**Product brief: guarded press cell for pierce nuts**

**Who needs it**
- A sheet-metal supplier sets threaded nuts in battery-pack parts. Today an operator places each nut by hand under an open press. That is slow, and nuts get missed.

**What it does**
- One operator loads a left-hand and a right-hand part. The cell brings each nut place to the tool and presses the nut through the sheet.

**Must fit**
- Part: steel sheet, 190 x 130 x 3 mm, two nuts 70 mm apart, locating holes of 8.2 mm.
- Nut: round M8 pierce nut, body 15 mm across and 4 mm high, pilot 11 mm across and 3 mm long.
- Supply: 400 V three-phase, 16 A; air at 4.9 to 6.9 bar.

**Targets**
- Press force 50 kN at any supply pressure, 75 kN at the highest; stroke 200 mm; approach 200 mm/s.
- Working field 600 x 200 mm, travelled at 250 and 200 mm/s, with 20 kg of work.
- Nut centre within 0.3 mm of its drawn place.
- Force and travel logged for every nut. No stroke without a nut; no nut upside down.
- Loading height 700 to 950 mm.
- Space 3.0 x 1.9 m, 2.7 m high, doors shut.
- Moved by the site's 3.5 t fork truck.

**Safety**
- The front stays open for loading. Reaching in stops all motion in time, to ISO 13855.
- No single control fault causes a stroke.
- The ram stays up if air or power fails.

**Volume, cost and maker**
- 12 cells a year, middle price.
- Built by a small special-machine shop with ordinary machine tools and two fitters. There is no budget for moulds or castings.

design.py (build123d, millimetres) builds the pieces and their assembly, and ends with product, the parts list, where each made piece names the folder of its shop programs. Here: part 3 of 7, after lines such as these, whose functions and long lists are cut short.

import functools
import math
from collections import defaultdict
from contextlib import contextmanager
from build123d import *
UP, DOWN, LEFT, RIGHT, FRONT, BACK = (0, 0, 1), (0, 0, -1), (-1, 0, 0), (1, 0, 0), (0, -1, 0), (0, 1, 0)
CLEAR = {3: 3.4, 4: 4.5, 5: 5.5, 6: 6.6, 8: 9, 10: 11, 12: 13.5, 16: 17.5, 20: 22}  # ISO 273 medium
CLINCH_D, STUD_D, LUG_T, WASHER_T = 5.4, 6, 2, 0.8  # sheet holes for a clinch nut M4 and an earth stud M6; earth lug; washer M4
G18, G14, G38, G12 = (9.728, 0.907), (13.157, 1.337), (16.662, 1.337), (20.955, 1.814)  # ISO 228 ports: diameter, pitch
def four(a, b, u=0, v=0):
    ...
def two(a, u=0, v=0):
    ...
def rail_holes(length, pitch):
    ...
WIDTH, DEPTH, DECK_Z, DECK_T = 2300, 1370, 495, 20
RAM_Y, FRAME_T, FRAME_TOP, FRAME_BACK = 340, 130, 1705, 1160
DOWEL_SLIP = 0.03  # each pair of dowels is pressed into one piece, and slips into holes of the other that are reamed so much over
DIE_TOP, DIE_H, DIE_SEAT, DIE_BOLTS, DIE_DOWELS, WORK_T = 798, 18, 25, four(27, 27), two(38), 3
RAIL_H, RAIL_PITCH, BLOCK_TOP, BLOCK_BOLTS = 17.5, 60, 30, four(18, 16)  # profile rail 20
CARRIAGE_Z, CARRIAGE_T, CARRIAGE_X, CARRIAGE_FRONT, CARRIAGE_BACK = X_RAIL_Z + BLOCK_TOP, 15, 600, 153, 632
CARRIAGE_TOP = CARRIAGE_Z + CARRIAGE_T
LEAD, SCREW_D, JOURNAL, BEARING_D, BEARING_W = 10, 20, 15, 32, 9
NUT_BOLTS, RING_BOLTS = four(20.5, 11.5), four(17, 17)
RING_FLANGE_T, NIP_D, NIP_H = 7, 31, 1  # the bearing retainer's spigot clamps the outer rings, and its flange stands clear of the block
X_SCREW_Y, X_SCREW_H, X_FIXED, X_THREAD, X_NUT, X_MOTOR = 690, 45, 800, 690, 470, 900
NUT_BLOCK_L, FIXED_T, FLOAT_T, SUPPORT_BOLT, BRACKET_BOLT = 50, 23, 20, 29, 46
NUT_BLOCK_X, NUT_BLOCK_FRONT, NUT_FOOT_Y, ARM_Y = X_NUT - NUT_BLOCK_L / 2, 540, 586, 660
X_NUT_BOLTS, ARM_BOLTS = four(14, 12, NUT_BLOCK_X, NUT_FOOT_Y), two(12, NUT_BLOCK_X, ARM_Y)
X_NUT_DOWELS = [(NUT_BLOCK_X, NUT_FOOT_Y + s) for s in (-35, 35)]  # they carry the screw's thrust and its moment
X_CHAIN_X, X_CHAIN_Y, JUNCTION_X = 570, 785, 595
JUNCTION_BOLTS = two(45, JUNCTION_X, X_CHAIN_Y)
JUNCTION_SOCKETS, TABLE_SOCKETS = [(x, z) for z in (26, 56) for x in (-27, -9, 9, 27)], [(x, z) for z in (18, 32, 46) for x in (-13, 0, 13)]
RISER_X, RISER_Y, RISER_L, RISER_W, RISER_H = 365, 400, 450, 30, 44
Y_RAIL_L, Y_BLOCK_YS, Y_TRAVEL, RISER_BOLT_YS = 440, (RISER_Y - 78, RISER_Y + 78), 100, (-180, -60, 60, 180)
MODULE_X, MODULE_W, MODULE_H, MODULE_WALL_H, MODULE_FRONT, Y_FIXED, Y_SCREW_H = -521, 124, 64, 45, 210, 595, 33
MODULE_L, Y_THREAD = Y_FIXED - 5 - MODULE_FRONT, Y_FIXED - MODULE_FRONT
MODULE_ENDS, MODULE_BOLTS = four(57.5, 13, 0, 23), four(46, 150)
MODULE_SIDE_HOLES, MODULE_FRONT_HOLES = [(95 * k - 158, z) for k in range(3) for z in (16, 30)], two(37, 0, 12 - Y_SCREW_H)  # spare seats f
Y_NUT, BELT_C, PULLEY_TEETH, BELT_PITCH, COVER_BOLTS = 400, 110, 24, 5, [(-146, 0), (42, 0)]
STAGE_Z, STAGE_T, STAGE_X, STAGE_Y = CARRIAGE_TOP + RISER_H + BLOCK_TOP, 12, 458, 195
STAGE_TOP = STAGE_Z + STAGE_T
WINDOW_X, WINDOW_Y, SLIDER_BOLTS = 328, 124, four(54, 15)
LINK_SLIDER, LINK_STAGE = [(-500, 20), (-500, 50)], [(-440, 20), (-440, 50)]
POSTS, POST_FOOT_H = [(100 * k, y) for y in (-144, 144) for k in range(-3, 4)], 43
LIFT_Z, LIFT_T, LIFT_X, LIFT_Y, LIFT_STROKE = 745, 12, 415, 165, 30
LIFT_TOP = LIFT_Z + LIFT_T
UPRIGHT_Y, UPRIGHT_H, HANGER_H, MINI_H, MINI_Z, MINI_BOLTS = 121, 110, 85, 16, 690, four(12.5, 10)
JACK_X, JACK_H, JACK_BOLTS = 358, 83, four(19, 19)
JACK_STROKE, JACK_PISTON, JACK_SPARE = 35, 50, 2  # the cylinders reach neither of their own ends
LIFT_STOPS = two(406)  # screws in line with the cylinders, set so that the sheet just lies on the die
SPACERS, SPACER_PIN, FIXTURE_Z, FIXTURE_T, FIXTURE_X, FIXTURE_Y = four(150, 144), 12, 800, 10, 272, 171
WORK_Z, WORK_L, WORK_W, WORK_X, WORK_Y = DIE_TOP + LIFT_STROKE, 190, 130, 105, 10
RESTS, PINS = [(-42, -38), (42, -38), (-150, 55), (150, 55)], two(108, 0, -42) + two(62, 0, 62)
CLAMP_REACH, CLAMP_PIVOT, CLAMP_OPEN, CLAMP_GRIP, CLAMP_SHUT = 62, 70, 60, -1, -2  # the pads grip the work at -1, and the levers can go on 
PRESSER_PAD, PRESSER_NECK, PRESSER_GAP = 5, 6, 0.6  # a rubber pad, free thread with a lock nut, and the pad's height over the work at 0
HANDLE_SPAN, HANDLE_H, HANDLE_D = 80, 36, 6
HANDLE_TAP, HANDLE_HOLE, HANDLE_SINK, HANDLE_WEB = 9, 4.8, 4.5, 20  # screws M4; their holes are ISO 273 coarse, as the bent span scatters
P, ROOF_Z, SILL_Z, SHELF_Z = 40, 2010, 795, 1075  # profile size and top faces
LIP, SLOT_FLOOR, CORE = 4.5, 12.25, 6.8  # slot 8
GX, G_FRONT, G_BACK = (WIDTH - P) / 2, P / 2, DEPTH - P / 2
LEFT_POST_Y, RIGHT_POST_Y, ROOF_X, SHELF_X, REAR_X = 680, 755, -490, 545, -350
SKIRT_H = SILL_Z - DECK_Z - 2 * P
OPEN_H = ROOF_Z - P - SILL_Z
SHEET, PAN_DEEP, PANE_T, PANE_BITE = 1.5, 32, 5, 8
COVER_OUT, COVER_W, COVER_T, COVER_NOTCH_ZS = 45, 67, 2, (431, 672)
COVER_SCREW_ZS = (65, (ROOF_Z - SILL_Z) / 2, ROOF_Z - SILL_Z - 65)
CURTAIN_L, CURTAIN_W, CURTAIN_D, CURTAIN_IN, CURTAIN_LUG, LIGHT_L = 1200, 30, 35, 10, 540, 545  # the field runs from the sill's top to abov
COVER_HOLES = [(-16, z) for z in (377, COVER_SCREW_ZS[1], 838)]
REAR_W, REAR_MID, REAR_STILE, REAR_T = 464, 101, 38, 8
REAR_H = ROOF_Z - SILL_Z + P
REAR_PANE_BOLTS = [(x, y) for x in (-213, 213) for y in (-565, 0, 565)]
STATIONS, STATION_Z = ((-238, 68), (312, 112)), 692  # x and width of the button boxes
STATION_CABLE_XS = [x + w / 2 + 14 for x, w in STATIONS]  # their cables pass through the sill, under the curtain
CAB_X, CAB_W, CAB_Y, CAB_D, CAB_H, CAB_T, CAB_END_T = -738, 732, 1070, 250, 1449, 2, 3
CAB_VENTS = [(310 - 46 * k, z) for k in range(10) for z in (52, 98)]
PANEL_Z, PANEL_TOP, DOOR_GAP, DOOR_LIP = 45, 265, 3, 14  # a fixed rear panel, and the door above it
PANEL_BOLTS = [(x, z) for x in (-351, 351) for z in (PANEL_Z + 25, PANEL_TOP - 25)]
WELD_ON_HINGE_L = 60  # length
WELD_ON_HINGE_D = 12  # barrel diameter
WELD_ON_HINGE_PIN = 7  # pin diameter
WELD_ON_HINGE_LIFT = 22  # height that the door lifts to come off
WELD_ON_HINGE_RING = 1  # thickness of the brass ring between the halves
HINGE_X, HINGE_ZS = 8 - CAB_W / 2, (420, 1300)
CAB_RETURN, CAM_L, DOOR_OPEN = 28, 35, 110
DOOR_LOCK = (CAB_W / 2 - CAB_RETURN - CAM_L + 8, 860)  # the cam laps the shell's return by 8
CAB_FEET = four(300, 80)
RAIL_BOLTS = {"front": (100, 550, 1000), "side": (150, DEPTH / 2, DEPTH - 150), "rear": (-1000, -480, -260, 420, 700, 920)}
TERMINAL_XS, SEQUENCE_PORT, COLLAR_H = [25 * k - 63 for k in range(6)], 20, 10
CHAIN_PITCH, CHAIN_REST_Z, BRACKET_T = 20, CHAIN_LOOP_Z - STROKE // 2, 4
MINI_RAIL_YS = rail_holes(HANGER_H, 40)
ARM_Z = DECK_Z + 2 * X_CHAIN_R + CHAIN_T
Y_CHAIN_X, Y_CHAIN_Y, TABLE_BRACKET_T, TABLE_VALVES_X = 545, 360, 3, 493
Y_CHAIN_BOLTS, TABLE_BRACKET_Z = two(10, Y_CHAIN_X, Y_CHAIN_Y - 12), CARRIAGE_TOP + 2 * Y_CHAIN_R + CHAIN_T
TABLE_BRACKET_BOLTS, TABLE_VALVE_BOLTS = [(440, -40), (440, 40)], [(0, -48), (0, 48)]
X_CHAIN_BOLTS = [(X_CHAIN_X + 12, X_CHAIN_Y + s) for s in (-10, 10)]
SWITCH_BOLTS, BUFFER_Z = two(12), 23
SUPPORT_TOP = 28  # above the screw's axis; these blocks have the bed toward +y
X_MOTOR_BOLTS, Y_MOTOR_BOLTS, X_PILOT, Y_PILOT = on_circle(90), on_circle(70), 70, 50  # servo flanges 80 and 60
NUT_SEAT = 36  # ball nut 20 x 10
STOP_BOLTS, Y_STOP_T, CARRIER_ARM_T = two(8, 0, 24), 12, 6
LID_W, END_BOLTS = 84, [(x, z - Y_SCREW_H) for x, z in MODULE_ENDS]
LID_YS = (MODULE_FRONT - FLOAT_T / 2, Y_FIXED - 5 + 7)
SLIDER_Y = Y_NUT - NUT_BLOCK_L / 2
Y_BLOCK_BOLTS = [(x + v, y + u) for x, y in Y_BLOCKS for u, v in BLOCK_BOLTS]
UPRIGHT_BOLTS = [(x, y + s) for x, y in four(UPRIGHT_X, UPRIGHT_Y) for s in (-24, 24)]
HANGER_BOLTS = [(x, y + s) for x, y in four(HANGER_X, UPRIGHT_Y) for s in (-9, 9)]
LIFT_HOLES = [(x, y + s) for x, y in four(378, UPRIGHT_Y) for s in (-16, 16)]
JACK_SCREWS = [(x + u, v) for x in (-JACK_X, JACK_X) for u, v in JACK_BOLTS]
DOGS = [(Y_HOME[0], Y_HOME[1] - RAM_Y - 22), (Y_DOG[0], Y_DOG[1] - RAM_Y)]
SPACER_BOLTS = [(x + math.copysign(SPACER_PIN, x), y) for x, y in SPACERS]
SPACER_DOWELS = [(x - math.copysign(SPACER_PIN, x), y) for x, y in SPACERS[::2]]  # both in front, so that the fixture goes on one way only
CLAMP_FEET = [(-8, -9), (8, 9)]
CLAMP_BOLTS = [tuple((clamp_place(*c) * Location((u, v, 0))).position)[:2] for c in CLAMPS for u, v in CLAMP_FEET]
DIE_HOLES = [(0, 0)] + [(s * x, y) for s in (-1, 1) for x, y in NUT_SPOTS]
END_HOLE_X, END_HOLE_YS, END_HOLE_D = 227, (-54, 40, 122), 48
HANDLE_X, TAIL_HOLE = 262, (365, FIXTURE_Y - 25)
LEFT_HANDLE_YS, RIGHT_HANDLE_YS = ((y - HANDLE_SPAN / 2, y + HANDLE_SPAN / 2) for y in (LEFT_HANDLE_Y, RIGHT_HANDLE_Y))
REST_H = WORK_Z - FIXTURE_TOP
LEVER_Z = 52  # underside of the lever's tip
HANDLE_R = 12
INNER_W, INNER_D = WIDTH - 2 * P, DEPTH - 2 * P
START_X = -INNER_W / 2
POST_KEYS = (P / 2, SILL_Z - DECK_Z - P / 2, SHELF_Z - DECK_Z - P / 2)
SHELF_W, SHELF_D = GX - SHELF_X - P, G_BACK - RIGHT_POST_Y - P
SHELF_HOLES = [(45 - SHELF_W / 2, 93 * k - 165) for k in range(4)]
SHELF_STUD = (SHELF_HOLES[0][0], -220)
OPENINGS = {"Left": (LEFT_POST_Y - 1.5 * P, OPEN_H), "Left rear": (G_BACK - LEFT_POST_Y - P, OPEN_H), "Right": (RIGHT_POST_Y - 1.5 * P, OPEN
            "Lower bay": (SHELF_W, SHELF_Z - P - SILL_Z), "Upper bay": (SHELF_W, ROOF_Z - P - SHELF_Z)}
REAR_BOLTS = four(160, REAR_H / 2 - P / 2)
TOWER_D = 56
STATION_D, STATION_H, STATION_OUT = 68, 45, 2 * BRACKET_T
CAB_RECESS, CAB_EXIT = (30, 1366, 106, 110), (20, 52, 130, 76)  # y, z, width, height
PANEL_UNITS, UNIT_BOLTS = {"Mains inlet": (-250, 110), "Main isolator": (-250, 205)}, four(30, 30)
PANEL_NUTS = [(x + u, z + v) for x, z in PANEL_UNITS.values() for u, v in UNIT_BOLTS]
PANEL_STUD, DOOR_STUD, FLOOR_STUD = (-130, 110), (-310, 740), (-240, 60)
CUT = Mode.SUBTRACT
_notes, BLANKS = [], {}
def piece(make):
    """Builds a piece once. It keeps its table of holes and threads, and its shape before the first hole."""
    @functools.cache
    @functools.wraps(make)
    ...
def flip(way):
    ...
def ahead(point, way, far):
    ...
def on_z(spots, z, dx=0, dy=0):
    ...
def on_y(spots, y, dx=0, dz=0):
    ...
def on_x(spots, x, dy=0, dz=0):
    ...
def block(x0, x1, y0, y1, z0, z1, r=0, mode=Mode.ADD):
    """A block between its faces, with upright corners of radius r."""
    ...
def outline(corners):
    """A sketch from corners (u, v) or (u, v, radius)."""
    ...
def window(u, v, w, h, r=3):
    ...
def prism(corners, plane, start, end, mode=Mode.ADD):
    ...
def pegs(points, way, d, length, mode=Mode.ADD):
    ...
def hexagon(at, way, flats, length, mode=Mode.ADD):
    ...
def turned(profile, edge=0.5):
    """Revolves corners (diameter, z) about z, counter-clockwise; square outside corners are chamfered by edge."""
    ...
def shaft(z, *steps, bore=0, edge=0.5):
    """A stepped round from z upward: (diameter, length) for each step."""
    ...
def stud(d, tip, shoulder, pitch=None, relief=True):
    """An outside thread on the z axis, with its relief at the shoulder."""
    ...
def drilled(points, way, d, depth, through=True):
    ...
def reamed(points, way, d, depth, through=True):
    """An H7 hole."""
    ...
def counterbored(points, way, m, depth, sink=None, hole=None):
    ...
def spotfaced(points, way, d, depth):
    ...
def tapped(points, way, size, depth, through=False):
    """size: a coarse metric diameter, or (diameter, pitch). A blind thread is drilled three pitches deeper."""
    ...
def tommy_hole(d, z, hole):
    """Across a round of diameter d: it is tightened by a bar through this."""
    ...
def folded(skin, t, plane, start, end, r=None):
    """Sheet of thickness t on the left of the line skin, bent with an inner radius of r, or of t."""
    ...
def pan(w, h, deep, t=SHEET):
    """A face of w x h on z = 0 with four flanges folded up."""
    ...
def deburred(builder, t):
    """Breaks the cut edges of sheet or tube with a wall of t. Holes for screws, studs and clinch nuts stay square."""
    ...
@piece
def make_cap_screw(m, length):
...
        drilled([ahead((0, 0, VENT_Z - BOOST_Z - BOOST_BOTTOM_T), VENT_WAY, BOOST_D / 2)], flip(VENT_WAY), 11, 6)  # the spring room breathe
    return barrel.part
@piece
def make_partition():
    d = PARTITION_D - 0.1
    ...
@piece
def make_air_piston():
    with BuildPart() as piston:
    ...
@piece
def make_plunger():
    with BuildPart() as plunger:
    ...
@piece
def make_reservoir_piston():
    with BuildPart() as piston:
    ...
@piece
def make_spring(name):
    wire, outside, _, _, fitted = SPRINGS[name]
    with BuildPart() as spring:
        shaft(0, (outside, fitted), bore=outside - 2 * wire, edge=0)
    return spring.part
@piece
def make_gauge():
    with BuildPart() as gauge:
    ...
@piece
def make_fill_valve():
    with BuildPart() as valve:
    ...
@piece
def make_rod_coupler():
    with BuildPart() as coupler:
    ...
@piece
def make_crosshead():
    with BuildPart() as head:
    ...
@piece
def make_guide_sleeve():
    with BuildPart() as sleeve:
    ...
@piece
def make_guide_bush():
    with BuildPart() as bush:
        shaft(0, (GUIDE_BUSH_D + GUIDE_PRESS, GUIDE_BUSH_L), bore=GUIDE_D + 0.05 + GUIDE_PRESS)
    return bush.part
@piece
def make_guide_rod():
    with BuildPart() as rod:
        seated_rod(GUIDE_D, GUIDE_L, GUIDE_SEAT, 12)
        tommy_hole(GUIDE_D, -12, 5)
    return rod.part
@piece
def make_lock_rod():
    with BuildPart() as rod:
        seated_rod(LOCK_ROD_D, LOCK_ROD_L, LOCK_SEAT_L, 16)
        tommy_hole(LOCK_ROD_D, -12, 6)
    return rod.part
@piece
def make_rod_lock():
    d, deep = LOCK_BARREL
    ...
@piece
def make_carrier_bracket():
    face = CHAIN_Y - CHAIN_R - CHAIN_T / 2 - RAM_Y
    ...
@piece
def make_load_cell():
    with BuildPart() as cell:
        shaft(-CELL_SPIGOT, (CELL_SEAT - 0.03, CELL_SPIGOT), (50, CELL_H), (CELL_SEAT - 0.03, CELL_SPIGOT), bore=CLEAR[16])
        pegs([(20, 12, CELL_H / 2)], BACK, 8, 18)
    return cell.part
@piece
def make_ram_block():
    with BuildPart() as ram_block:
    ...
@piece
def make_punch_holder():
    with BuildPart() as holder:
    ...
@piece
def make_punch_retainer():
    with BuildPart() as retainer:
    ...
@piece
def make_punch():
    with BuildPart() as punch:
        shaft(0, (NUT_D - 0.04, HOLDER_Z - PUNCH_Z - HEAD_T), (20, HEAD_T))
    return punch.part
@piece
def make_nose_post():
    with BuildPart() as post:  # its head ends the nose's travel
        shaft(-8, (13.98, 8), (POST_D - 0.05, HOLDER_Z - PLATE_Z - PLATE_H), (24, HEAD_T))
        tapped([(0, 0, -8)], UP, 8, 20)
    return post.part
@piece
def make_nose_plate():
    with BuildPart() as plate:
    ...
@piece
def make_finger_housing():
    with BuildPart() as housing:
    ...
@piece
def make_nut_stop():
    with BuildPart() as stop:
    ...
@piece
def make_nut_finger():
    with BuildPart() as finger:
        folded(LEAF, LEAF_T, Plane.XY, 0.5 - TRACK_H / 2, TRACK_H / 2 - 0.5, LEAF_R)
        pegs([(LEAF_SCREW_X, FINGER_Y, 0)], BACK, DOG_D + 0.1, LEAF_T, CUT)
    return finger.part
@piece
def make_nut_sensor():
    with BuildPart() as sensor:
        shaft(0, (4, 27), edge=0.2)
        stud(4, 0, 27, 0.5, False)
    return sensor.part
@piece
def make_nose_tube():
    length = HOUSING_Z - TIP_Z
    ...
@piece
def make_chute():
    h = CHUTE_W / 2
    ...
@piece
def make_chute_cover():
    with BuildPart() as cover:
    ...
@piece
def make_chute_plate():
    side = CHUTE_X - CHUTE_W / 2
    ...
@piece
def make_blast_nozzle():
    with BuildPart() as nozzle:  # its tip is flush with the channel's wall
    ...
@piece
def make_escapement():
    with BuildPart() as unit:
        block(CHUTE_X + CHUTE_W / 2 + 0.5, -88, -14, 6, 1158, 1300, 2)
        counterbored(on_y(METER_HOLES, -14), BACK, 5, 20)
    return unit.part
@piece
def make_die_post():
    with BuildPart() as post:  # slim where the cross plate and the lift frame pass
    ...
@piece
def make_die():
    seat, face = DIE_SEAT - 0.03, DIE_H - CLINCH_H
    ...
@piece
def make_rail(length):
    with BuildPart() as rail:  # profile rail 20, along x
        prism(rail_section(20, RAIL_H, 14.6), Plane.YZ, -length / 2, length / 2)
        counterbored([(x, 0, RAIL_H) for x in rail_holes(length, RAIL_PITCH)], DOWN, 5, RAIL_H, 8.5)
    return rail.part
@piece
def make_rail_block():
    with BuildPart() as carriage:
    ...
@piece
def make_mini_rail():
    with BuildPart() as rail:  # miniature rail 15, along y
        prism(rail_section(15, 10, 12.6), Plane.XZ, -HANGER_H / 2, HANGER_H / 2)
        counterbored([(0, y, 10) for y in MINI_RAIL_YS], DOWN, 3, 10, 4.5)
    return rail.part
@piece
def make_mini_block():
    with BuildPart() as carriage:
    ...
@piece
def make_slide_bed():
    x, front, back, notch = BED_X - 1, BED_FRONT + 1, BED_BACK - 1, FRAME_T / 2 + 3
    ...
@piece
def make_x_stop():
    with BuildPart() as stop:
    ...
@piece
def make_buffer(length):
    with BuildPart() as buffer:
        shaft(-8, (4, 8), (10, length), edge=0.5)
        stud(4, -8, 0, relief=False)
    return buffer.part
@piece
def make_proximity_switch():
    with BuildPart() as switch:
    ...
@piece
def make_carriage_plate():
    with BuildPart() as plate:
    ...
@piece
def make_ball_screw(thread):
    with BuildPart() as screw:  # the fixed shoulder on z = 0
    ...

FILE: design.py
@piece
def make_ball_nut():
    with BuildPart() as nut:  # its flange seats with z = 0
        shaft(-10, (58, 10), (NUT_SEAT - 0.04, 45))
        block(-30, 30, -22, 22, -10, 45, mode=Mode.INTERSECT)
        drilled(on_z(NUT_BOLTS, -10), UP, CLEAR[6], 10)
        drilled([(0, 0, -10)], UP, SCREW_D + 0.2, 55)
        _notes[-1]["threads"].append({"male": False, "d": SCREW_D, "pitch": LEAD, "from": [0, 0, -10], "to": [0, 0, 45]})
    return nut.part


@piece
def make_lock_nut():
    with BuildPart() as nut:
        shaft(0, (25, 7), (20.4, 1), edge=0.3)
        for x, y in ((12.5, 0), (-12.5, 0), (0, 12.5), (0, -12.5)):
            block(x - 2, x + 2, y - 2, y + 2, 0, 8, mode=CUT)
        tapped([(0, 0, 0)], UP, (JOURNAL, 1), 8, True)
    return nut.part


def fixed_seat():
    """Seat of the bearing pair, from z = -18 to the shoulder at z = 0, and the retainer's holes."""
    pegs([(0, 0, -2 * BEARING_W)], UP, BEARING_D, 2 * BEARING_W, CUT)
    pegs([(0, 0, 0)], UP, 27, 5, CUT)
    tapped(on_z(RING_BOLTS, -2 * BEARING_W), UP, 4, 10)


@piece
def make_fixed_block():
    with BuildPart() as support:
        block(-40, 40, -SUPPORT_TOP, X_SCREW_H, 5 - FIXED_T, 5)
        fixed_seat()
        counterbored([(s * SUPPORT_BOLT, -SUPPORT_TOP, 5 - FIXED_T / 2) for s in (-1, 1)], BACK, 8, SUPPORT_TOP + X_SCREW_H, 10)
    return support.part


@piece
def make_floating_block():
    with BuildPart() as support:
        block(-40, 40, -SUPPORT_TOP, X_SCREW_H, 0, FLOAT_T)
        pegs([(0, 0, 0)], UP, BEARING_D, FLOAT_T, CUT)
        counterbored([(s * SUPPORT_BOLT, -SUPPORT_TOP, FLOAT_T / 2) for s in (-1, 1)], BACK, 8, SUPPORT_TOP + X_SCREW_H, 10)
    return support.part


@piece
def make_bearing_retainer():
    with BuildPart() as retainer:
        block(-23, 23, -23, 23, 0, RING_FLANGE_T, 4)
        pegs([(0, 0, RING_FLANGE_T)], UP, NIP_D, NIP_H)
        pegs([(0, 0, 0)], UP, 27, RING_FLANGE_T + NIP_H, CUT)
        drilled(on_z(RING_BOLTS, 0), UP, CLEAR[4], RING_FLANGE_T)
    return retainer.part


@piece
def make_motor_bracket():
    with BuildPart() as bracket:
        block(-56, 56, -X_SCREW_H, X_SCREW_H, 0, 20)
        pegs([(0, 0, 0)], UP, X_PILOT, 20, CUT)
        tapped(on_z(X_MOTOR_BOLTS, 20), DOWN, 6, 20, True)
        counterbored([(s * BRACKET_BOLT, -X_SCREW_H, 10) for s in (-1, 1)], BACK, 8, 2 * X_SCREW_H, 22)
    return bracket.part


@piece
def make_servo(side, length, pilot, shaft_d, m):
    """The flange on z = 0, the body below it, the plugs toward -x."""
    h, bolts = side / 2, X_MOTOR_BOLTS if side == 80 else Y_MOTOR_BOLTS
    c = 0.27 * side
    with BuildPart() as motor:
        block(-h, h, -h, h, -9, 0, 4)
        prism([(-h, c - h), (c - h, c - h, 5), (c - h, -h), (h - c, -h), (h - c, c - h, 5), (h, c - h), (h, h - c), (h - c, h - c, 5), (h - c, h), (c - h, h), (c - h, h - c, 5), (-h, h - c)],
              Plane.XY, 28 - length, -9)
        pegs([(0, 0, -length)], UP, side - 6, 28)  # absolute encoder
        pegs([(0, 0, 0)], UP, pilot - 0.04, 3)
        block(-h - 14, 8 - h, -9, 9, 34 - length, 58 - length, 2)
        block(-h - 12, 8 - h, -8, 8, 4 - length, 24 - length, 2)
        pegs([(0, 0, 3)], DOWN, shaft_d + 0.2, 15, CUT)
        pegs([(0, 0, -12)], DOWN, 0.5 * side + 0.4, length - 50, CUT)
        drilled(on_z(bolts, -9), UP, CLEAR[m], 9)
    return motor.part


@piece
def make_servo_rotor(side, length, shaft_d, shaft_l):
    with BuildPart() as rotor:
        shaft(38.1 - length, (0.5 * side, length - 50.2), (shaft_d, shaft_l + 12.1))
    return rotor.part

@piece
def make_coupling():
    with BuildPart() as coupling:
        shaft(0, (40, 16), (36, 18), (40, 16))
        drilled([(0, 0, 0)], UP, 19, 25)
        drilled([(0, 0, 50)], DOWN, 12, 25)
    return coupling.part


@piece
def make_x_nut_block():
    y, floor = X_SCREW_Y, DECK_Z + X_SCREW_H - CARRIAGE_TOP  # about the screw's axis, the nut's seat on x = 0
    with BuildPart() as nut_block:
        prism([(NUT_BLOCK_FRONT - y, -floor), (CARRIAGE_BACK + 8 - y, -floor), (CARRIAGE_BACK + 8 - y, -25), (32, -25), (32, SUPPORT_TOP), (NUT_BLOCK_FRONT - y, SUPPORT_TOP)],
              Plane.YZ, -NUT_BLOCK_L, 0)
        pegs([(0, 0, 0)], LEFT, NUT_SEAT, NUT_BLOCK_L, CUT)
        tapped(on_x(NUT_BOLTS, 0), LEFT, 6, 16)
        counterbored(on_z(X_NUT_BOLTS, SUPPORT_TOP, -X_NUT, -y), DOWN, 8, SUPPORT_TOP + floor, 11)
        reamed(on_z(X_NUT_DOWELS, SUPPORT_TOP, -X_NUT, -y), DOWN, 10 + DOWEL_SLIP, SUPPORT_TOP + floor)
        tapped(on_z(ARM_BOLTS, SUPPORT_TOP, -X_NUT, -y), DOWN, 6, 16)
    return nut_block.part


@piece
def make_carrier_riser():
    high = ARM_Z - DECK_Z - X_SCREW_H - SUPPORT_TOP
    with BuildPart() as riser:  # between nut block and carrier arm
        block(X_NUT - NUT_BLOCK_L, X_NUT, ARM_Y - 15, ARM_Y + 15, 0, high)
        for z, way in ((high, DOWN), (0, UP)):
            drilled(on_z(ARM_BOLTS, z), way, CLEAR[6], high / 2)
    return riser.part


@piece
def make_carrier_arm():
    left = X_NUT - NUT_BLOCK_L
    with BuildPart() as arm:
        prism([(left, 645, 4), (X_NUT, 645, 4), (X_NUT, 755, 10), (JUNCTION_X + 60, 755, 4), (JUNCTION_X + 60, 815, 4), (left, 815, 20)], Plane.XY, 0, CARRIER_ARM_T)
        pegs(on_z(ARM_BOLTS, 0), UP, CLEAR[6], CARRIER_ARM_T, CUT)
        drilled(on_z(X_CHAIN_BOLTS, CARRIER_ARM_T), DOWN, CLEAR[4], CARRIER_ARM_T)
        tapped(on_z(JUNCTION_BOLTS, CARRIER_ARM_T), DOWN, 4, CARRIER_ARM_T, True)
    return arm.part


@piece
def make_junction_box():
    with BuildPart() as box:
        block(-55, 55, -25, 25, 0, 6, 3)
        block(-38, 38, -25, 25, 6, 76, 4)
        block(-22, -4, -16, 16, 0, 4, mode=CUT)
        for way in (FRONT, BACK):
            pegs(on_y(JUNCTION_SOCKETS, 25 * way[1]), way, 14, COLLAR_H)
        drilled(on_z(two(45), 6), DOWN, CLEAR[4], 6)
    return box.part


@piece
def make_table_bracket():
    low, high, t = STAGE_TOP, TABLE_BRACKET_Z, TABLE_BRACKET_T
    with BuildPart() as bracket:  # about the ram's axis; it leads the Y carrier and bears the table's valves
        folded([(428, low), (STAGE_X + 2, low), (STAGE_X + 2, high), (Y_CHAIN_X + 28, high)], t, Plane.XZ, -60, 60)
        pegs(on_z(TABLE_BRACKET_BOLTS, low), UP, CLEAR[6], t, CUT)
        pegs(on_z(Y_CHAIN_BOLTS, high, 0, -RAM_Y), UP, CLEAR[4], t, CUT)
        tapped(on_z(TABLE_VALVE_BOLTS, high + t, TABLE_VALVES_X), DOWN, 4, t, True)
    return bracket.part


@piece
def make_table_valves():
    with BuildPart() as valves:
        block(-22, 22, -55, 55, 0, 6, 3)
        block(-22, 22, -40, 40, 6, 56, 3)
        pegs(on_y(TABLE_SOCKETS, 40), BACK, 10, 3)
        pegs(on_z(four(10, 10, 0, 20), 56), UP, 10, 3)
        drilled(on_z(TABLE_VALVE_BOLTS, 6), DOWN, CLEAR[4], 6)
    return valves.part


@piece
def make_riser():
    with BuildPart() as riser:
        block(-RISER_W / 2, RISER_W / 2, -RISER_L / 2, RISER_L / 2, 0, RISER_H)
        tapped([(0, y, RISER_H) for y in rail_holes(Y_RAIL_L, RAIL_PITCH)], DOWN, 5, 14)
        counterbored([(0, y, RISER_H) for y in RISER_BOLT_YS], DOWN, 6, RISER_H, 8)
        for way in (FRONT, BACK):
            tapped(on_y(STOP_BOLTS, way[1] * RISER_L / 2), flip(way), 5, 15)
    return riser.part


@piece
def make_y_stop():
    with BuildPart() as stop:
        block(-18, 18, 0, RISER_H + BLOCK_TOP - 1, 0, Y_STOP_T, 3)
        counterbored(on_z(STOP_BOLTS, Y_STOP_T), DOWN, 5, Y_STOP_T)
        tapped([(0, RISER_H + BUFFER_Z, Y_STOP_T)], DOWN, 4, Y_STOP_T, True)
    return stop.part


@piece
def make_module_housing():
    h, wall = MODULE_W / 2, 9
    with BuildPart() as housing:
        prism([(-h, 0, 1), (h, 0, 1), (h, MODULE_WALL_H, 1), (h - wall, MODULE_WALL_H, 1), (h - wall, 8, 1), (wall - h, 8, 1), (wall - h, MODULE_WALL_H, 1), (-h, MODULE_WALL_H, 1)],
              Plane.XZ, -MODULE_L / 2, MODULE_L / 2)
        drilled(on_z(MODULE_BOLTS, 8), DOWN, CLEAR[6], 8)
        tapped(on_x(MODULE_SIDE_HOLES, -h), RIGHT, 5, wall, True)
        for way in (FRONT, BACK):
            tapped(on_y(MODULE_ENDS, way[1] * MODULE_L / 2), flip(way), 4, 14)
    return housing.part


def module_end():
    """The module's section about the screw's axis, y up."""
    h, low, top, eave = MODULE_W / 2 + 1, -Y_SCREW_H, MODULE_H - Y_SCREW_H, MODULE_WALL_H - Y_SCREW_H
    return [(-h, low), (h, low), (h, eave), (LID_W / 2, top), (-LID_W / 2, top), (-h, eave)]


@piece
def make_module_front():
    with BuildPart() as end:
        prism(module_end(), Plane.XY, 0, FLOAT_T)
        pegs([(0, 0, 0)], UP, BEARING_D, 15, CUT)
        counterbored(on_z(END_BOLTS, FLOAT_T), DOWN, 4, FLOAT_T)
        tapped(on_z(MODULE_FRONT_HOLES, FLOAT_T), DOWN, 4, 8)
        tapped([(x, MODULE_H - Y_SCREW_H, FLOAT_T / 2) for x in (-30, 30)], FRONT, 4, 10)
    return end.part


@piece
def make_module_back():
    low, top, h = -Y_SCREW_H, MODULE_H - Y_SCREW_H, MODULE_W / 2 + 1
    with BuildPart() as end:
        block(-h, h, low, top, 5 - FIXED_T, 5)
        block(-BELT_C - 44, -h, low, top, 5 - FIXED_T, 13 - FIXED_T)
        pegs([(-BELT_C, 0, 5 - FIXED_T)], UP, Y_PILOT + 2, 8, CUT)  # the motor slides on its thin screws to tension the belt
        fixed_seat()
        counterbored(on_z(END_BOLTS, 5 - FIXED_T), UP, 4, FIXED_T, 7.5)
        tapped(on_z(Y_MOTOR_BOLTS, 5 - FIXED_T, -BELT_C), UP, 4, 8, True)
        tapped(on_z(COVER_BOLTS[:1], 5 - FIXED_T), UP, 4, 8, True)
        tapped(on_z(COVER_BOLTS[1:], 5 - FIXED_T), UP, 4, 10)
        tapped([(x, top, Y_FIXED - LID_YS[1]) for x in (-30, 30)], FRONT, 4, 10)
    return end.part


@piece
def make_module_lid():
    with BuildPart() as lid:
        block(-LID_W / 2, LID_W / 2, MODULE_FRONT - FLOAT_T, Y_FIXED - 5 + FIXED_T, 0, 2, 2)
        pegs([(x, y, 0) for x in (-30, 30) for y in LID_YS], UP, CLEAR[4], 2, CUT)
    return lid.part


@piece
def make_belt_cover():
    with BuildPart() as cover:  # open toward +z
        block(-BELT_C - 44, 50, 1 - Y_SCREW_H, MODULE_H - Y_SCREW_H, 0, 43, 6)
        block(-BELT_C - 29, 33, -27, 27, 3, 43, 8, CUT)
        counterbored(on_z(COVER_BOLTS, 0), UP, 4, 43, 10)
    return cover.part


@piece
def make_slider():
    wing, top = MODULE_WALL_H + 3 - Y_SCREW_H, STAGE_Z - CARRIAGE_TOP - Y_SCREW_H
    side = [(38, -22), (38, wing), (MODULE_W / 2, wing), (MODULE_W / 2, top), (46, top), (46, wing + 10)]
    with BuildPart() as slider:  # its arms reach out under the lid
        prism(side + [(-x, z) for x, z in side[::-1]], Plane.XZ, 0, NUT_BLOCK_L)
        pegs([(0, 0, 0)], FRONT, NUT_SEAT, NUT_BLOCK_L, CUT)
        tapped(on_y(NUT_BOLTS, 0), FRONT, 6, 16)
        tapped(on_z(SLIDER_BOLTS, top, 0, -NUT_BLOCK_L / 2), DOWN, 5, 14)
    return slider.part


@piece
def make_slider_plate():
    with BuildPart() as plate:
        block(-MODULE_W / 2, MODULE_W / 2, -65, 65, 0, STAGE_T, 3)
        counterbored(on_z(SLIDER_BOLTS, STAGE_T), DOWN, 5, STAGE_T)
        tapped(on_z(LINK_SLIDER, STAGE_T, -MODULE_X, RAM_Y - SLIDER_Y), DOWN, 6, STAGE_T, True)
    return plate.part


@piece
def make_drive_link():
    with BuildPart() as link:
        block(-515, -425, 5, 65, 0, 12, 4)
        counterbored(on_z(LINK_SLIDER + LINK_STAGE, 12), DOWN, 6, 12)
    return link.part


@piece
def make_pulley(bore):
    with BuildPart() as pulley:  # HTD 5M; the hub's end on z = 0
        shaft(0, (27, 8), (42, 1.5), (37.05, 17), (42, 1.5), bore=bore, edge=0)
        with BuildSketch(Plane.XY.offset(9.5)):
            with PolarLocations(37.05 / 2, PULLEY_TEETH):
                SlotOverall(4.3, 3.2)
        extrude(amount=17, mode=CUT)
        tapped([(0, 13.5, 4)], FRONT, 5, 14 - bore / 2, True)
    return pulley.part


@piece
def make_belt():
    r = PULLEY_TEETH * BELT_PITCH / math.tau
    with BuildPart() as belt:  # the pulleys lie at x = 0 and x = -BELT_C
        with BuildSketch():
            with Locations((-BELT_C / 2, 0)):
                SlotCenterToCenter(BELT_C, 2 * r + 2.3)
                SlotCenterToCenter(BELT_C, 37.05, mode=CUT)
                with GridLocations(BELT_PITCH, 37.05, BELT_C // BELT_PITCH - 5, 2):
                    Circle(1.5)
        extrude(amount=7.5, both=True)
    return belt.part


# ---------------------------------------------------------------- cross plate, lift and fixture
@piece
def make_cross_plate():
    with BuildPart() as plate:
        block(-STAGE_X, STAGE_X, -STAGE_Y, STAGE_Y, 0, STAGE_T, 5)
        block(-WINDOW_X, WINDOW_X, -WINDOW_Y, WINDOW_Y, 0, STAGE_T, 12, CUT)
        counterbored(on_z(Y_BLOCK_BOLTS, STAGE_T, 0, -RAM_Y), DOWN, 5, STAGE_T)
        drilled(on_z(POSTS, STAGE_T), DOWN, CLEAR[8], STAGE_T)
        drilled(on_z(UPRIGHT_BOLTS + DOGS, STAGE_T), DOWN, CLEAR[6], STAGE_T)
        tapped(on_z(JACK_SCREWS, STAGE_T), DOWN, 5, STAGE_T, True)
        tapped(on_z(LINK_STAGE + TABLE_BRACKET_BOLTS, STAGE_T), DOWN, 6, STAGE_T, True)
        tapped(on_z(LIFT_STOPS, STAGE_T), DOWN, 10, STAGE_T, True)
    return plate.part


@piece
def make_switch_dog():
    with BuildPart() as dog:
        shaft(-43, (20, 43))
        tapped([(0, 0, 0)], DOWN, 6, 14)
    return dog.part


@piece
def make_spring_post():
    with BuildPart() as post:
        shaft(0, (32, POST_FOOT_H), (12, LIFT_TOP - STAGE_TOP - POST_FOOT_H))
        tapped([(0, 0, 0)], UP, 8, 16)
        tapped([(0, 0, LIFT_TOP - STAGE_TOP)], DOWN, 6, 14)
    return post.part


@piece
def make_post_cap():
    with BuildPart() as cap:
        shaft(0, (30, 7))
        drilled([(0, 0, 7)], DOWN, CLEAR[6], 7)
        spotfaced([(0, 0, 7)], DOWN, 16, 4)
    return cap.part


@piece
def make_guide_upright():
    with BuildPart() as upright:  # x along the frame's end, y up, the carriage on z = 0
        block(-35, 35, 0, UPRIGHT_H, 0, 12)
        drilled([(0, 26, 12)], DOWN, 24, 12)
        counterbored(on_z(MINI_BOLTS, 12, 0, MINI_Z - STAGE_TOP), DOWN, 3, 12)
        tapped([(x, 0, 6) for x in (-24, 24)], BACK, 6, 16)
    return upright.part


@piece
def make_guide_hanger():
    with BuildPart() as hanger:  # y up from the frame's underside, the rail on z = 0
        block(-17, 17, -HANGER_H, 0, -20, 0)
        tapped([(0, y - HANGER_H / 2, 0) for y in MINI_RAIL_YS], DOWN, 3, 9)
        tapped([(x, 0, -10) for x in (-9, 9)], FRONT, 6, 14)
    return hanger.part


@piece
def make_lift_cylinder():
    with BuildPart() as body:
        block(-27, 27, -27, 27, 0, JACK_H, 5)
        pegs([(0, 0, JACK_PISTON + JACK_SPARE - JACK_STROKE)], UP, 40, JACK_STROKE + 16, CUT)
        pegs([(0, 0, JACK_H)], DOWN, 12.1, 20, CUT)
        counterbored(on_z(JACK_BOLTS, JACK_H), DOWN, 5, JACK_H, 12)
        tapped([(0, 27, 10), (0, 27, JACK_H - 9)], FRONT, G18, 8, True)
    return body.part


@piece
def make_lift_rod():
    with BuildPart() as rod:
        shaft(JACK_PISTON, (39.9, 16), (12, LIFT_Z - STAGE_TOP - JACK_PISTON - 16))
        tapped([(0, 0, LIFT_Z - STAGE_TOP)], DOWN, 8, 14)
    return rod.part


@piece
def make_stop_screw():
    with BuildPart() as screw:  # its urethane cap ends on z = 0
        shaft(-105, (10, 95), (15, 10))
        hexagon((0, 0, -10), UP, 16, 6)
        stud(10, -105, -10, relief=False)
    return screw.part


@piece
def make_lift_frame():
    with BuildPart() as frame:
        block(-LIFT_X, LIFT_X, -LIFT_Y, LIFT_Y, 0, LIFT_T, 5)
        block(-WINDOW_X, WINDOW_X, -WINDOW_Y, WINDOW_Y, 0, LIFT_T, 12, CUT)
        drilled(on_z(POSTS, LIFT_T), DOWN, 12.5, LIFT_T)
        counterbored(on_z(HANGER_BOLTS, LIFT_T), DOWN, 6, LIFT_T)
        drilled(on_z(LIFT_HOLES, LIFT_T), DOWN, 6, LIFT_T)
        drilled(on_z(two(JACK_X), LIFT_T), DOWN, CLEAR[8], LIFT_T)
        tapped(on_z(SPACER_BOLTS, LIFT_T), DOWN, 8, LIFT_T, True)
        reamed(on_z(SPACER_DOWELS, LIFT_T), DOWN, 10, LIFT_T)
    return frame.part


@piece
def make_fixture_spacer():
    high = FIXTURE_Z - LIFT_TOP
    with BuildPart() as spacer:
        block(-24, 24, -15, 15, 0, high)
        drilled([(SPACER_PIN, 0, high)], DOWN, CLEAR[8], high)
        reamed([(-SPACER_PIN, 0, high)], DOWN, 10 + DOWEL_SLIP, high)
    return spacer.part


@piece
def make_fixture_plate():
    x, y = FIXTURE_X, FIXTURE_Y
    with BuildPart() as plate:
        prism([(-x, -y, 12), (-113, -y, 12), (-113, 67 - y, 8), (113, 67 - y, 8), (113, -y, 12), (x, -y, 12), (x, y - 50, 8), (LIFT_X, y - 50, 6), (LIFT_X, y, 6), (-x, y, 6)],
              Plane.XY, 0, FIXTURE_T)
        pegs([(s * END_HOLE_X, v, 0) for s in (-1, 1) for v in END_HOLE_YS], UP, END_HOLE_D, FIXTURE_T, CUT)
        for v in LEFT_HANDLE_YS:  # flats for the screw heads
            block(HANDLE_WEB - x, -END_HOLE_X, v - 6, v + 6, 0, FIXTURE_T, 1, CUT)
        pegs(on_z(two(242, 0, -136), 0), UP, 30, FIXTURE_T, CUT)
        pegs(on_z(DIE_HOLES, 0), UP, 44, FIXTURE_T, CUT)
        drilled(on_z([TAIL_HOLE], FIXTURE_T), DOWN, 16, FIXTURE_T)
        drilled(on_z(SPACER_BOLTS, FIXTURE_T), DOWN, CLEAR[8], FIXTURE_T)
        reamed(on_z(SPACER_DOWELS, FIXTURE_T), DOWN, 10 + DOWEL_SLIP, FIXTURE_T)
        counterbored(on_z(CLAMP_BOLTS, 0), UP, 5, FIXTURE_T)
        tapped(on_z(RESTS + PINS, FIXTURE_T), DOWN, 6, FIXTURE_T, True)
        drilled([(-x, v, FIXTURE_T / 2) for v in LEFT_HANDLE_YS], RIGHT, HANDLE_HOLE, HANDLE_WEB)
        counterbored([(HANDLE_X, v, 0) for v in RIGHT_HANDLE_YS], UP, 4, FIXTURE_T, HANDLE_SINK, HANDLE_HOLE)
    return plate.part


@piece
def make_work_rest():
    with BuildPart() as rest:
        shaft(-FIXTURE_T, (6, FIXTURE_T), (52, 9), (34, REST_H - 9))
        stud(6, -FIXTURE_T, 0)
        tommy_hole(34, 13.5, 5)
    return rest.part


@piece
def make_locating_pin():
    with BuildPart() as pin:
        turned([(0, -FIXTURE_T), (6, -FIXTURE_T), (6, 0), (18, 0), (18, REST_H), (7.9, REST_H), (7.9, REST_H + 5), (4, REST_H + 10), (0, REST_H + 10)])
        stud(6, -FIXTURE_T, 0)
        tommy_hole(18, 9, 5)
    return pin.part


@piece
def make_workpiece():
    w, h = WORK_L / 2, WORK_W / 2
    with BuildPart() as work:  # the right-hand part; the left one is this turned over
        block(-w, w, -h, h, 0, WORK_T, 22)
        pegs(on_z(PINS[1::2], 0, -WORK_X, -WORK_Y), UP, 8.2, WORK_T, CUT)
        block(-45, 45, 18, 32, 0, WORK_T, 6, CUT)
    return work.part


@piece
def make_clamp_body():
    with BuildPart() as body:  # the lever reaches toward +x
        block(-15, 15, -15, 15, 0, CLAMP_PIVOT - 14, 3)
        for y in (-12, 5.2):
            prism([(-12, CLAMP_PIVOT - 14), (9, CLAMP_PIVOT - 14), (9, CLAMP_PIVOT + 9, 8), (-12, CLAMP_PIVOT + 9, 8)], Plane.XZ, y, y + 6.8)
        pegs([(0, -12, CLAMP_PIVOT)], BACK, 6, 24)
        pegs([(-15, 0, 18), (-15, 0, 42)], LEFT, 9, 5)
        tapped(on_z(CLAMP_FEET, 0), UP, 5, 10)
    return body.part


@piece
def make_clamp_lever():
    p, tip = CLAMP_PIVOT, CLAMP_REACH + 8
    with BuildPart() as lever:
        prism([(-8, p - 8, 7), (16, p - 8, 6), (28, LEVER_Z, 12), (tip, LEVER_Z), (tip, LEVER_Z + 11, 3), (33, LEVER_Z + 11, 8), (16, p + 8, 12), (-8, p + 8, 7)], Plane.XZ, -5, 5)
        drilled([(0, -5, p)], BACK, 6.1, 10)
        tapped([(CLAMP_REACH, 0, LEVER_Z)], UP, 6, 11, True)
    return lever.part


@piece
def make_presser():
    length = LEVER_Z - REST_H - WORK_T - PRESSER_GAP - PRESSER_PAD
    with BuildPart() as presser:  # the lever's underside lies on z = 0
        shaft(-length, (13, length - PRESSER_NECK), (6, PRESSER_NECK + 9))
        stud(6, 9, -PRESSER_NECK)
        tapped([(0, 0, -length)], UP, 4, 10)
    return presser.part


@piece
def make_handle():
    h = HANDLE_SPAN / 2
    with BuildPart() as handle:
        with BuildLine(Plane.XZ) as path:
            FilletPolyline((-h, 0), (-h, HANDLE_H), (h, HANDLE_H), (h, 0), radius=HANDLE_R)
        with BuildSketch(Plane((-h, 0, 0))):
            Circle(HANDLE_D / 2)
        sweep(path=path.wire())
        tapped(on_z(two(h), 0), UP, 4, HANDLE_TAP)
    return handle.part


# ---------------------------------------------------------------- guard
def quarter_turns(corners):
    return [[(*[(u, v), (-v, u), (-u, -v), (v, -u)][k], *rest) for u, v, *rest in corners] for k in range(4)]


def profile_corners():
    """Outline and hollows of the 40 x 40 profile, slot 8."""
    h, under, floor = P / 2, P / 2 - LIP, P / 2 - SLOT_FLOOR
    half = [(h, 4.1), (under, 4.1), (under, 10.25), (12.5, 10.25), (floor, 5.5)]
    side = [(u, -v) for u, v in half] + half[::-1] + [(h, h, 2)]
    return sum(quarter_turns(side), []), quarter_turns([(12.5, 12.5), (18, 12.5), (18, 18), (12.5, 18)])


@functools.cache
def profile_section():
    rim, hollows = profile_corners()
    with BuildSketch(mode=Mode.PRIVATE) as section:
        add(outline(rim))
        add([outline(h) for h in hollows], mode=CUT)
        Circle(CORE / 2, mode=CUT)
    return section.sketch


@piece
def make_profile(length, ends=(0, 1), keys=(), bolts=()):
    """Along z. ends: which are tapped M8; keys: (way, z) of holes for the key of an end screw; bolts: (way, z) of sunk through screws."""
    with BuildPart() as bar:
        extrude(profile_section(), length, dir=UP)
        for way, z in keys:
            drilled([ahead((0, 0, z), way, P / 2)], flip(way), 7, P)
        for way, z in bolts:
            counterbored([ahead((0, 0, z), way, P / 2)], flip(way), 8, P, SLOT_FLOOR)
        for end in ends:
            tapped([(0, 0, end * length)], DOWN if end else UP, 8, 26, True)
    return bar.part


# A lying profile has its +y face up; its z runs along x or y from the post at the low end.
def both_ways(zs):
    return tuple((way, z) for z in zs for way in (RIGHT, BACK))


def down_bolts(places, start):
    return tuple((BACK, p - start) for p in places)


def make_corner_post():
    return make_profile(ROOF_Z - DECK_Z, (), both_ways(POST_KEYS + (ROOF_Z - DECK_Z - P / 2,)))


def make_rear_post():
    return make_profile(ROOF_Z - DECK_Z - P, (1,), both_ways(POST_KEYS))


def make_side_post():
    return make_profile(OPEN_H, (0, 1), both_ways((SHELF_Z - SILL_Z - P / 2,)))


def make_shelf_post():
    return make_profile(OPEN_H + P, (1,), both_ways((P / 2, SHELF_Z - SILL_Z + P / 2)))


def make_skirt_post():
    return make_profile(SKIRT_H)


def make_front_foot_rail():
    return make_profile(INNER_W, (0, 1), ((BACK, INNER_W / 2),), down_bolts(RAIL_BOLTS["front"], START_X))


def make_front_sill():
    return make_profile(INNER_W, (0, 1), ((BACK, INNER_W / 2), *((RIGHT, x - START_X) for x in STATION_CABLE_XS)))


def make_front_roof_rail():
    return make_profile(INNER_W, (0, 1), tuple((RIGHT, x - START_X) for x in (ROOF_X, SHELF_X)))


def make_rear_roof_rail():
    return make_profile(INNER_W, (0, 1), tuple((RIGHT, x - START_X) for x in (ROOF_X, SHELF_X)), down_bolts((REAR_X, SHELF_X), START_X))


def make_side_foot_rail():
    return make_profile(INNER_D, (0, 1), (), down_bolts(RAIL_BOLTS["side"], P))


def make_left_sill():
    return make_profile(INNER_D, (0, 1), ((BACK, LEFT_POST_Y - P),))


def make_left_roof_rail():
    return make_profile(INNER_D, (0, 1), ((RIGHT, LEFT_POST_Y - P),), down_bolts((LEFT_POST_Y,), P))


def make_right_rail():
    return make_profile(INNER_D, (0, 1), ((RIGHT, RIGHT_POST_Y - P),), down_bolts((RIGHT_POST_Y,), P))


def make_left_rafter():
    return make_profile(INNER_D, (0, 1), ((RIGHT, LEFT_POST_Y - P),))


def make_right_rafter():
    return make_profile(INNER_D, (0, 1), ((RIGHT, LEFT_POST_Y - P), (RIGHT, RIGHT_POST_Y - P)), down_bolts((RIGHT_POST_Y,), P))


def make_left_purlin():
    return make_profile(ROOF_X + GX - P)


def make_middle_purlin():
    return make_profile(SHELF_X - ROOF_X - P)


def make_short_rail():
    return make_profile(SHELF_W)


def make_shelf_side_rail():
    return make_profile(SHELF_D)


def make_rear_sill():
    return make_profile(SHELF_X - REAR_X - P)


def make_rear_left_foot_rail():
    return make_profile(REAR_X + GX - P, (0, 1), (), down_bolts(RAIL_BOLTS["rear"][:2], START_X))


def make_rear_middle_foot_rail():
    return make_profile(SHELF_X - REAR_X - P, (0, 1), (), down_bolts(RAIL_BOLTS["rear"][2:4], REAR_X + P / 2))


def make_rear_right_foot_rail():
    return make_profile(SHELF_W, (0, 1), (), down_bolts(RAIL_BOLTS["rear"][4:], SHELF_X + P / 2))


def panel_screws(w):
    return (-round(0.35 * w), round(0.35 * w))


@piece
def make_panel(w, h, cable_holes=False):
    with BuildPart() as panel:  # fills an opening of w x h, flush with the profiles
        pan(w - 1, h, PAN_DEEP)
        for way in (FRONT, BACK):
            pegs([(x, way[1] * h / 2, P / 2) for x in panel_screws(w)], flip(way), CLEAR[6], SHEET, CUT)
        if cable_holes:
            pegs(on_z(SHELF_HOLES, 0), UP, 35, SHEET, CUT)
            pegs(on_z([SHELF_STUD], 0), UP, STUD_D, SHEET, CUT)
    return panel.part


def make_side_skirt():
    return make_panel(INNER_D, SKIRT_H)


def make_front_skirt():
    return make_panel(GX - P, SKIRT_H)


def make_rear_middle_skirt():
    return make_panel(SHELF_X - REAR_X - P, SKIRT_H)


def make_rear_right_skirt():
    return make_panel(SHELF_W, SKIRT_H)


def make_lower_side_panel():
    return make_panel(SHELF_D, SHELF_Z - P - SILL_Z)


def make_upper_side_panel():
    return make_panel(SHELF_D, ROOF_Z - P - SHELF_Z)


def make_shelf():
    return make_panel(SHELF_W, SHELF_D, True)


@piece
def make_pane(w, h):
    with BuildPart() as pane:  # for an opening of w x h
        block(-w / 2 - PANE_BITE, w / 2 + PANE_BITE, -h / 2 - PANE_BITE, h / 2 + PANE_BITE, -PANE_T / 2, PANE_T / 2)
    return pane.part


def make_left_pane():
    return make_pane(*OPENINGS["Left"])


def make_left_rear_pane():
    return make_pane(*OPENINGS["Left rear"])


def make_right_pane():
    return make_pane(*OPENINGS["Right"])


def make_lower_bay_pane():
    return make_pane(*OPENINGS["Lower bay"])


def make_upper_bay_pane():
    return make_pane(*OPENINGS["Upper bay"])


def make_skirt_pane():
    return make_pane(*OPENINGS["Skirt"])


@piece
def make_gasket(w, h):
    with BuildPart() as gasket:  # a channel round the pane's edge that fills the slots
        for more, half, mode in ((SLOT_FLOOR, 4.1, Mode.ADD), (PANE_BITE, PANE_T / 2, CUT), (0, 4.1, CUT)):
            block(-w / 2 - more, w / 2 + more, -h / 2 - more, h / 2 + more, -half, half, mode=mode)
    return gasket.part


@piece
def make_rear_frame():
    w, h, mid = REAR_W / 2, REAR_H / 2, 1382 - (SILL_Z - P) - REAR_H / 2
    with BuildPart() as frame:
        block(-w, w, -h, h, 0, REAR_T, 3)
        block(REAR_STILE - w, w - REAR_STILE, 81 - h, mid - 17, 0, REAR_T, 5, CUT)
        block(REAR_STILE - w, w - REAR_STILE, mid + 17, h - 73, 0, REAR_T, 5, CUT)
        pegs(on_z(REAR_BOLTS, 0), UP, CLEAR[6], REAR_T, CUT)
        tapped(on_z(REAR_PANE_BOLTS, REAR_T), DOWN, 4, REAR_T, True)
    return frame.part


@piece
def make_rear_pane():
    with BuildPart() as pane:
        block(4 - REAR_W / 2, REAR_W / 2 - 4, -582, 582, 0, PANE_T, 5)
        drilled(on_z(REAR_PANE_BOLTS, PANE_T), DOWN, 5.5, PANE_T)  # wide, so that the pane can grow
    return pane.part


@piece
def make_curtain_cover():
    with BuildPart() as cover:  # the left one; the post's outer front corner lies on the origin
        folded([(-COVER_T, P - 2), (-COVER_T, -COVER_OUT), (COVER_W - COVER_T, -COVER_OUT)], COVER_T, Plane.XY, 0, ROOF_Z - SILL_Z)
        for z in COVER_NOTCH_ZS:
            block(-COVER_T, 0, 8, P, z - 40, z + 40, mode=CUT)
        pegs([(0, P / 2, z) for z in COVER_SCREW_ZS], LEFT, CLEAR[6], COVER_T, CUT)
        pegs(on_x(COVER_HOLES, 0), LEFT, 5, COVER_T, CUT)
        deburred(cover, COVER_T)
    return cover.part


@piece
def make_curtain():
    near, far = -CURTAIN_IN, -CURTAIN_IN - CURTAIN_W
    with BuildPart() as bar:  # along x; side lugs hold it to the slot at y = 0, so that its field reaches both its ends
        prism([(far, 0), (near, 0), (near, CURTAIN_D, 5), (far, CURTAIN_D, 5)], Plane.YZ, -CURTAIN_L / 2, CURTAIN_L / 2)
        block(-CURTAIN_L / 2, CURTAIN_L / 2, far, far + 1, 4, 16, mode=CUT)  # window
        for x in (-CURTAIN_LUG, CURTAIN_LUG):
            block(x - 12, x + 12, near - 4, 10, 0, 3, 3)
        drilled(on_z(two(CURTAIN_LUG), 3), DOWN, CLEAR[6], 3)
    return bar.part


@piece
def make_slot_bar(length, w, high):
    with BuildPart() as bar:  # a lamp along x, screwed down by its end tabs
        block(-length / 2 - 24, length / 2 + 24, -10, 10, 0, 3, 3)
        prism([(-w / 2, 0), (w / 2, 0), (w / 2, high, 5), (-w / 2, high, 5)], Plane.YZ, -length / 2, length / 2)
        drilled(on_z(two(length / 2 + 14), 3), DOWN, CLEAR[6], 3)
    return bar.part


@piece
def make_roof_bracket():
    with BuildPart() as bracket:  # die-cast corner bracket; the corner on the origin
        prism([(0, 0), (38, 0), (38, 4), (4, 38), (0, 38)], Plane.XY, -14, 14)
        block(3, 40, 3, 40, -11, 11, mode=CUT)
        drilled([(26, 3, 0)], FRONT, CLEAR[6], 3)
        drilled([(3, 26, 0)], LEFT, CLEAR[6], 3)
    return bracket.part

@piece
def make_tower_foot():
    with BuildPart() as foot:
        turned([(0, 0), (76, 0), (76, 6), (70, 10), (0, 10)], 0)
        block(-14, 14, -16, 16, 10, 48, 4)
        pegs([(0, -18, 48)], BACK, 40, 36)
        pegs([(0, -18, 48)], BACK, 14, 4, CUT)
        pegs([(0, 0, 60)], UP, 24, 30)
        counterbored([(30, 0, 10), (0, 30, 10)], DOWN, 6, 10, 7)
    return foot.part


@piece
def make_tower_base():
    with BuildPart() as base:
        turned([(0, 0), (20, 0), (20, 19), (TOWER_D - 6, 19), (TOWER_D, 27), (TOWER_D, 55), (0, 55)], 0)
    return base.part


@piece
def make_tower_lens():
    with BuildPart() as lens:
        shaft(0, (TOWER_D - 2, 44), edge=1)
    return lens.part


@piece
def make_tower_ring(high):
    with BuildPart() as ring:
        shaft(0, (TOWER_D + 1, high), edge=1)
    return ring.part


@piece
def make_station_bracket(w):
    with BuildPart() as bracket:  # on the sill's face y = 0; the box stands on z = 0
        folded([(-STATION_D - STATION_OUT, -BRACKET_T), (0, -BRACKET_T), (0, SILL_Z - STATION_Z - 6)], BRACKET_T, Plane.YZ, -w / 2, w / 2)
        pegs(on_y(two(w / 2 - 14, 0, SILL_Z - P / 2 - STATION_Z), 0), FRONT, CLEAR[6], BRACKET_T, CUT)
        pegs(on_z(two(w / 2 - 14, 0, -STATION_OUT - STATION_D / 2), 0), DOWN, CLEAR[4], BRACKET_T, CUT)
    return bracket.part


def make_left_station_bracket():
    return make_station_bracket(STATIONS[0][1])


def make_right_station_bracket():
    return make_station_bracket(STATIONS[1][1])


@piece
def make_station_base(w):
    with BuildPart() as base:
        block(-w / 2, w / 2, -STATION_D / 2, STATION_D / 2, 0, STATION_H, 5)
        pegs([(0, -STATION_D / 2, STATION_H)], BACK, 18, 2)
        tapped(on_z(two(w / 2 - 14), 0), UP, 4, 10)
    return base.part


@piece
def make_station_lid(w, buttons):
    with BuildPart() as lid:
        block(-w / 2, w / 2, -STATION_D / 2, STATION_D / 2, 0, 32, 5)
        pegs([(0, -STATION_D / 2, 0)], BACK, 18, 2, CUT)
        drilled([(x, 0, 32) for x in buttons], DOWN, 22.3, 25, False)  # 22 mm panel holes
    return lid.part


@piece
def make_button_bezel():
    with BuildPart() as bezel:
        shaft(-22, (22.3, 22), (29, 11), edge=0.5)
        pegs([(0, 0, 11)], DOWN, 22.2, 14, CUT)
    return bezel.part


@piece
def make_start_cap():
    with BuildPart() as cap:
        shaft(2, (22, 12), edge=1)
    return cap.part


@piece
def make_stop_cap():
    with BuildPart() as cap:
        turned([(0, 2), (22, 2), (22, 16), (27, 16), (27, 27), (36, 29), (36, 34), (28, 37), (0, 38)], 0)
    return cap.part


# ---------------------------------------------------------------- cabinet, about its middle; z from its floor's top
@piece
def make_cabinet_shell():
    w, d = CAB_W / 2, CAB_D / 2
    with BuildPart() as shell:
        folded([(CAB_RETURN - w, d), (-w, d), (-w, -d), (w, -d), (w, d), (w - CAB_RETURN, d)], CAB_T, Plane.XY, 0, CAB_H)
        pegs(on_y(CAB_VENTS, -d), BACK, 22, CAB_T, CUT)
        for (y, z, wide, high), x in ((CAB_RECESS, -w), (CAB_EXIT, w - CAB_T)):
            prism(window(y, z, wide, high), Plane.YZ, x, x + CAB_T, CUT)
        pegs(on_y(PANEL_BOLTS, d), FRONT, CLINCH_D, CAB_T, CUT)
    return shell.part


def cabinet_end():
    block(-CAB_W / 2, CAB_W / 2, -CAB_D / 2, CAB_D / 2, 0, CAB_END_T, 2 * CAB_T)


@piece
def make_cabinet_roof():
    with BuildPart() as roof:
        cabinet_end()
        deburred(roof, CAB_END_T)
    return roof.part


@piece
def make_cabinet_floor():
    with BuildPart() as floor:
        cabinet_end()
        pegs(on_z(CAB_FEET, 0), UP, CLEAR[8], CAB_END_T, CUT)
        pegs(on_z([FLOOR_STUD], 0), UP, STUD_D, CAB_END_T, CUT)
    return floor.part


@piece
def make_cabinet_recess():
    with BuildPart() as recess:
        pan(CAB_RECESS[2] + 4, CAB_RECESS[3] + 4, 20)
    return recess.part


@piece
def make_cabinet_door():
    left, right = HINGE_X + WELD_ON_HINGE_D / 2, CAB_W / 2
    with BuildPart() as door:
        folded([(left, DOOR_LIP), (left, 0), (right, 0), (right, DOOR_LIP)], SHEET, Plane.XY, PANEL_TOP + DOOR_GAP, CAB_H)
        pegs(on_y([(x, z) for x, _ in CAB_VENTS[::2] for z in (1300, 1346)], 0, -103), BACK, 10, SHEET, CUT)  # warm air leaves here
        with BuildSketch(Plane.XZ):  # the lock's standard cut-out, 19 with flats of 16
            with Locations(DOOR_LOCK):
                Circle(19.2 / 2)
                Rectangle(20, 16.2, mode=Mode.INTERSECT)
        extrude(amount=-SHEET, mode=CUT)
        pegs(on_y([DOOR_STUD], 0), BACK, STUD_D, SHEET, CUT)
        deburred(door, SHEET)
    return door.part


@piece
def make_cabinet_panel():
    with BuildPart() as panel:
        folded([(-CAB_W / 2, DOOR_LIP), (-CAB_W / 2, 0), (CAB_W / 2, 0), (CAB_W / 2, DOOR_LIP)], SHEET, Plane.XY, PANEL_Z, PANEL_TOP)
        pegs(on_y(PANEL_BOLTS, 0), BACK, CLEAR[4], SHEET, CUT)
        pegs(on_y(PANEL_UNITS.values(), 0), BACK, 56, SHEET, CUT)
        pegs(on_y(PANEL_NUTS, 0), BACK, CLINCH_D, SHEET, CUT)
        pegs(on_y([PANEL_STUD], 0), BACK, STUD_D, SHEET, CUT)
        deburred(panel, SHEET)
    return panel.part


def weld_on_hinge_helper(side):
    """Half a barrel with its rounded end; side -1 is the lower half."""
    long = (WELD_ON_HINGE_L - WELD_ON_HINGE_RING) / 2
    with BuildPart() as half:
        with Locations(Location((0, side * (WELD_ON_HINGE_L - long) / 2, WELD_ON_HINGE_D / 2), (90, 0, 0))):
            Cylinder(WELD_ON_HINGE_D / 2, long)
        fillet(half.edges().filter_by(GeomType.CIRCLE).sort_by(lambda e: side * e.center().Y)[-1], WELD_ON_HINGE_D * 0.36)
    return half.part


def make_weld_on_hinge_lower_half():
    with BuildPart() as half:
        add(weld_on_hinge_helper(-1))
        with Locations(Location((0, (WELD_ON_HINGE_LIFT - WELD_ON_HINGE_RING) / 2, WELD_ON_HINGE_D / 2), (90, 0, 0))):
            Cylinder(WELD_ON_HINGE_PIN / 2, WELD_ON_HINGE_LIFT + WELD_ON_HINGE_RING)
        chamfer(half.edges().filter_by(GeomType.CIRCLE).sort_by(Axis.Y)[-1], WELD_ON_HINGE_PIN * 0.15)
    return half.part
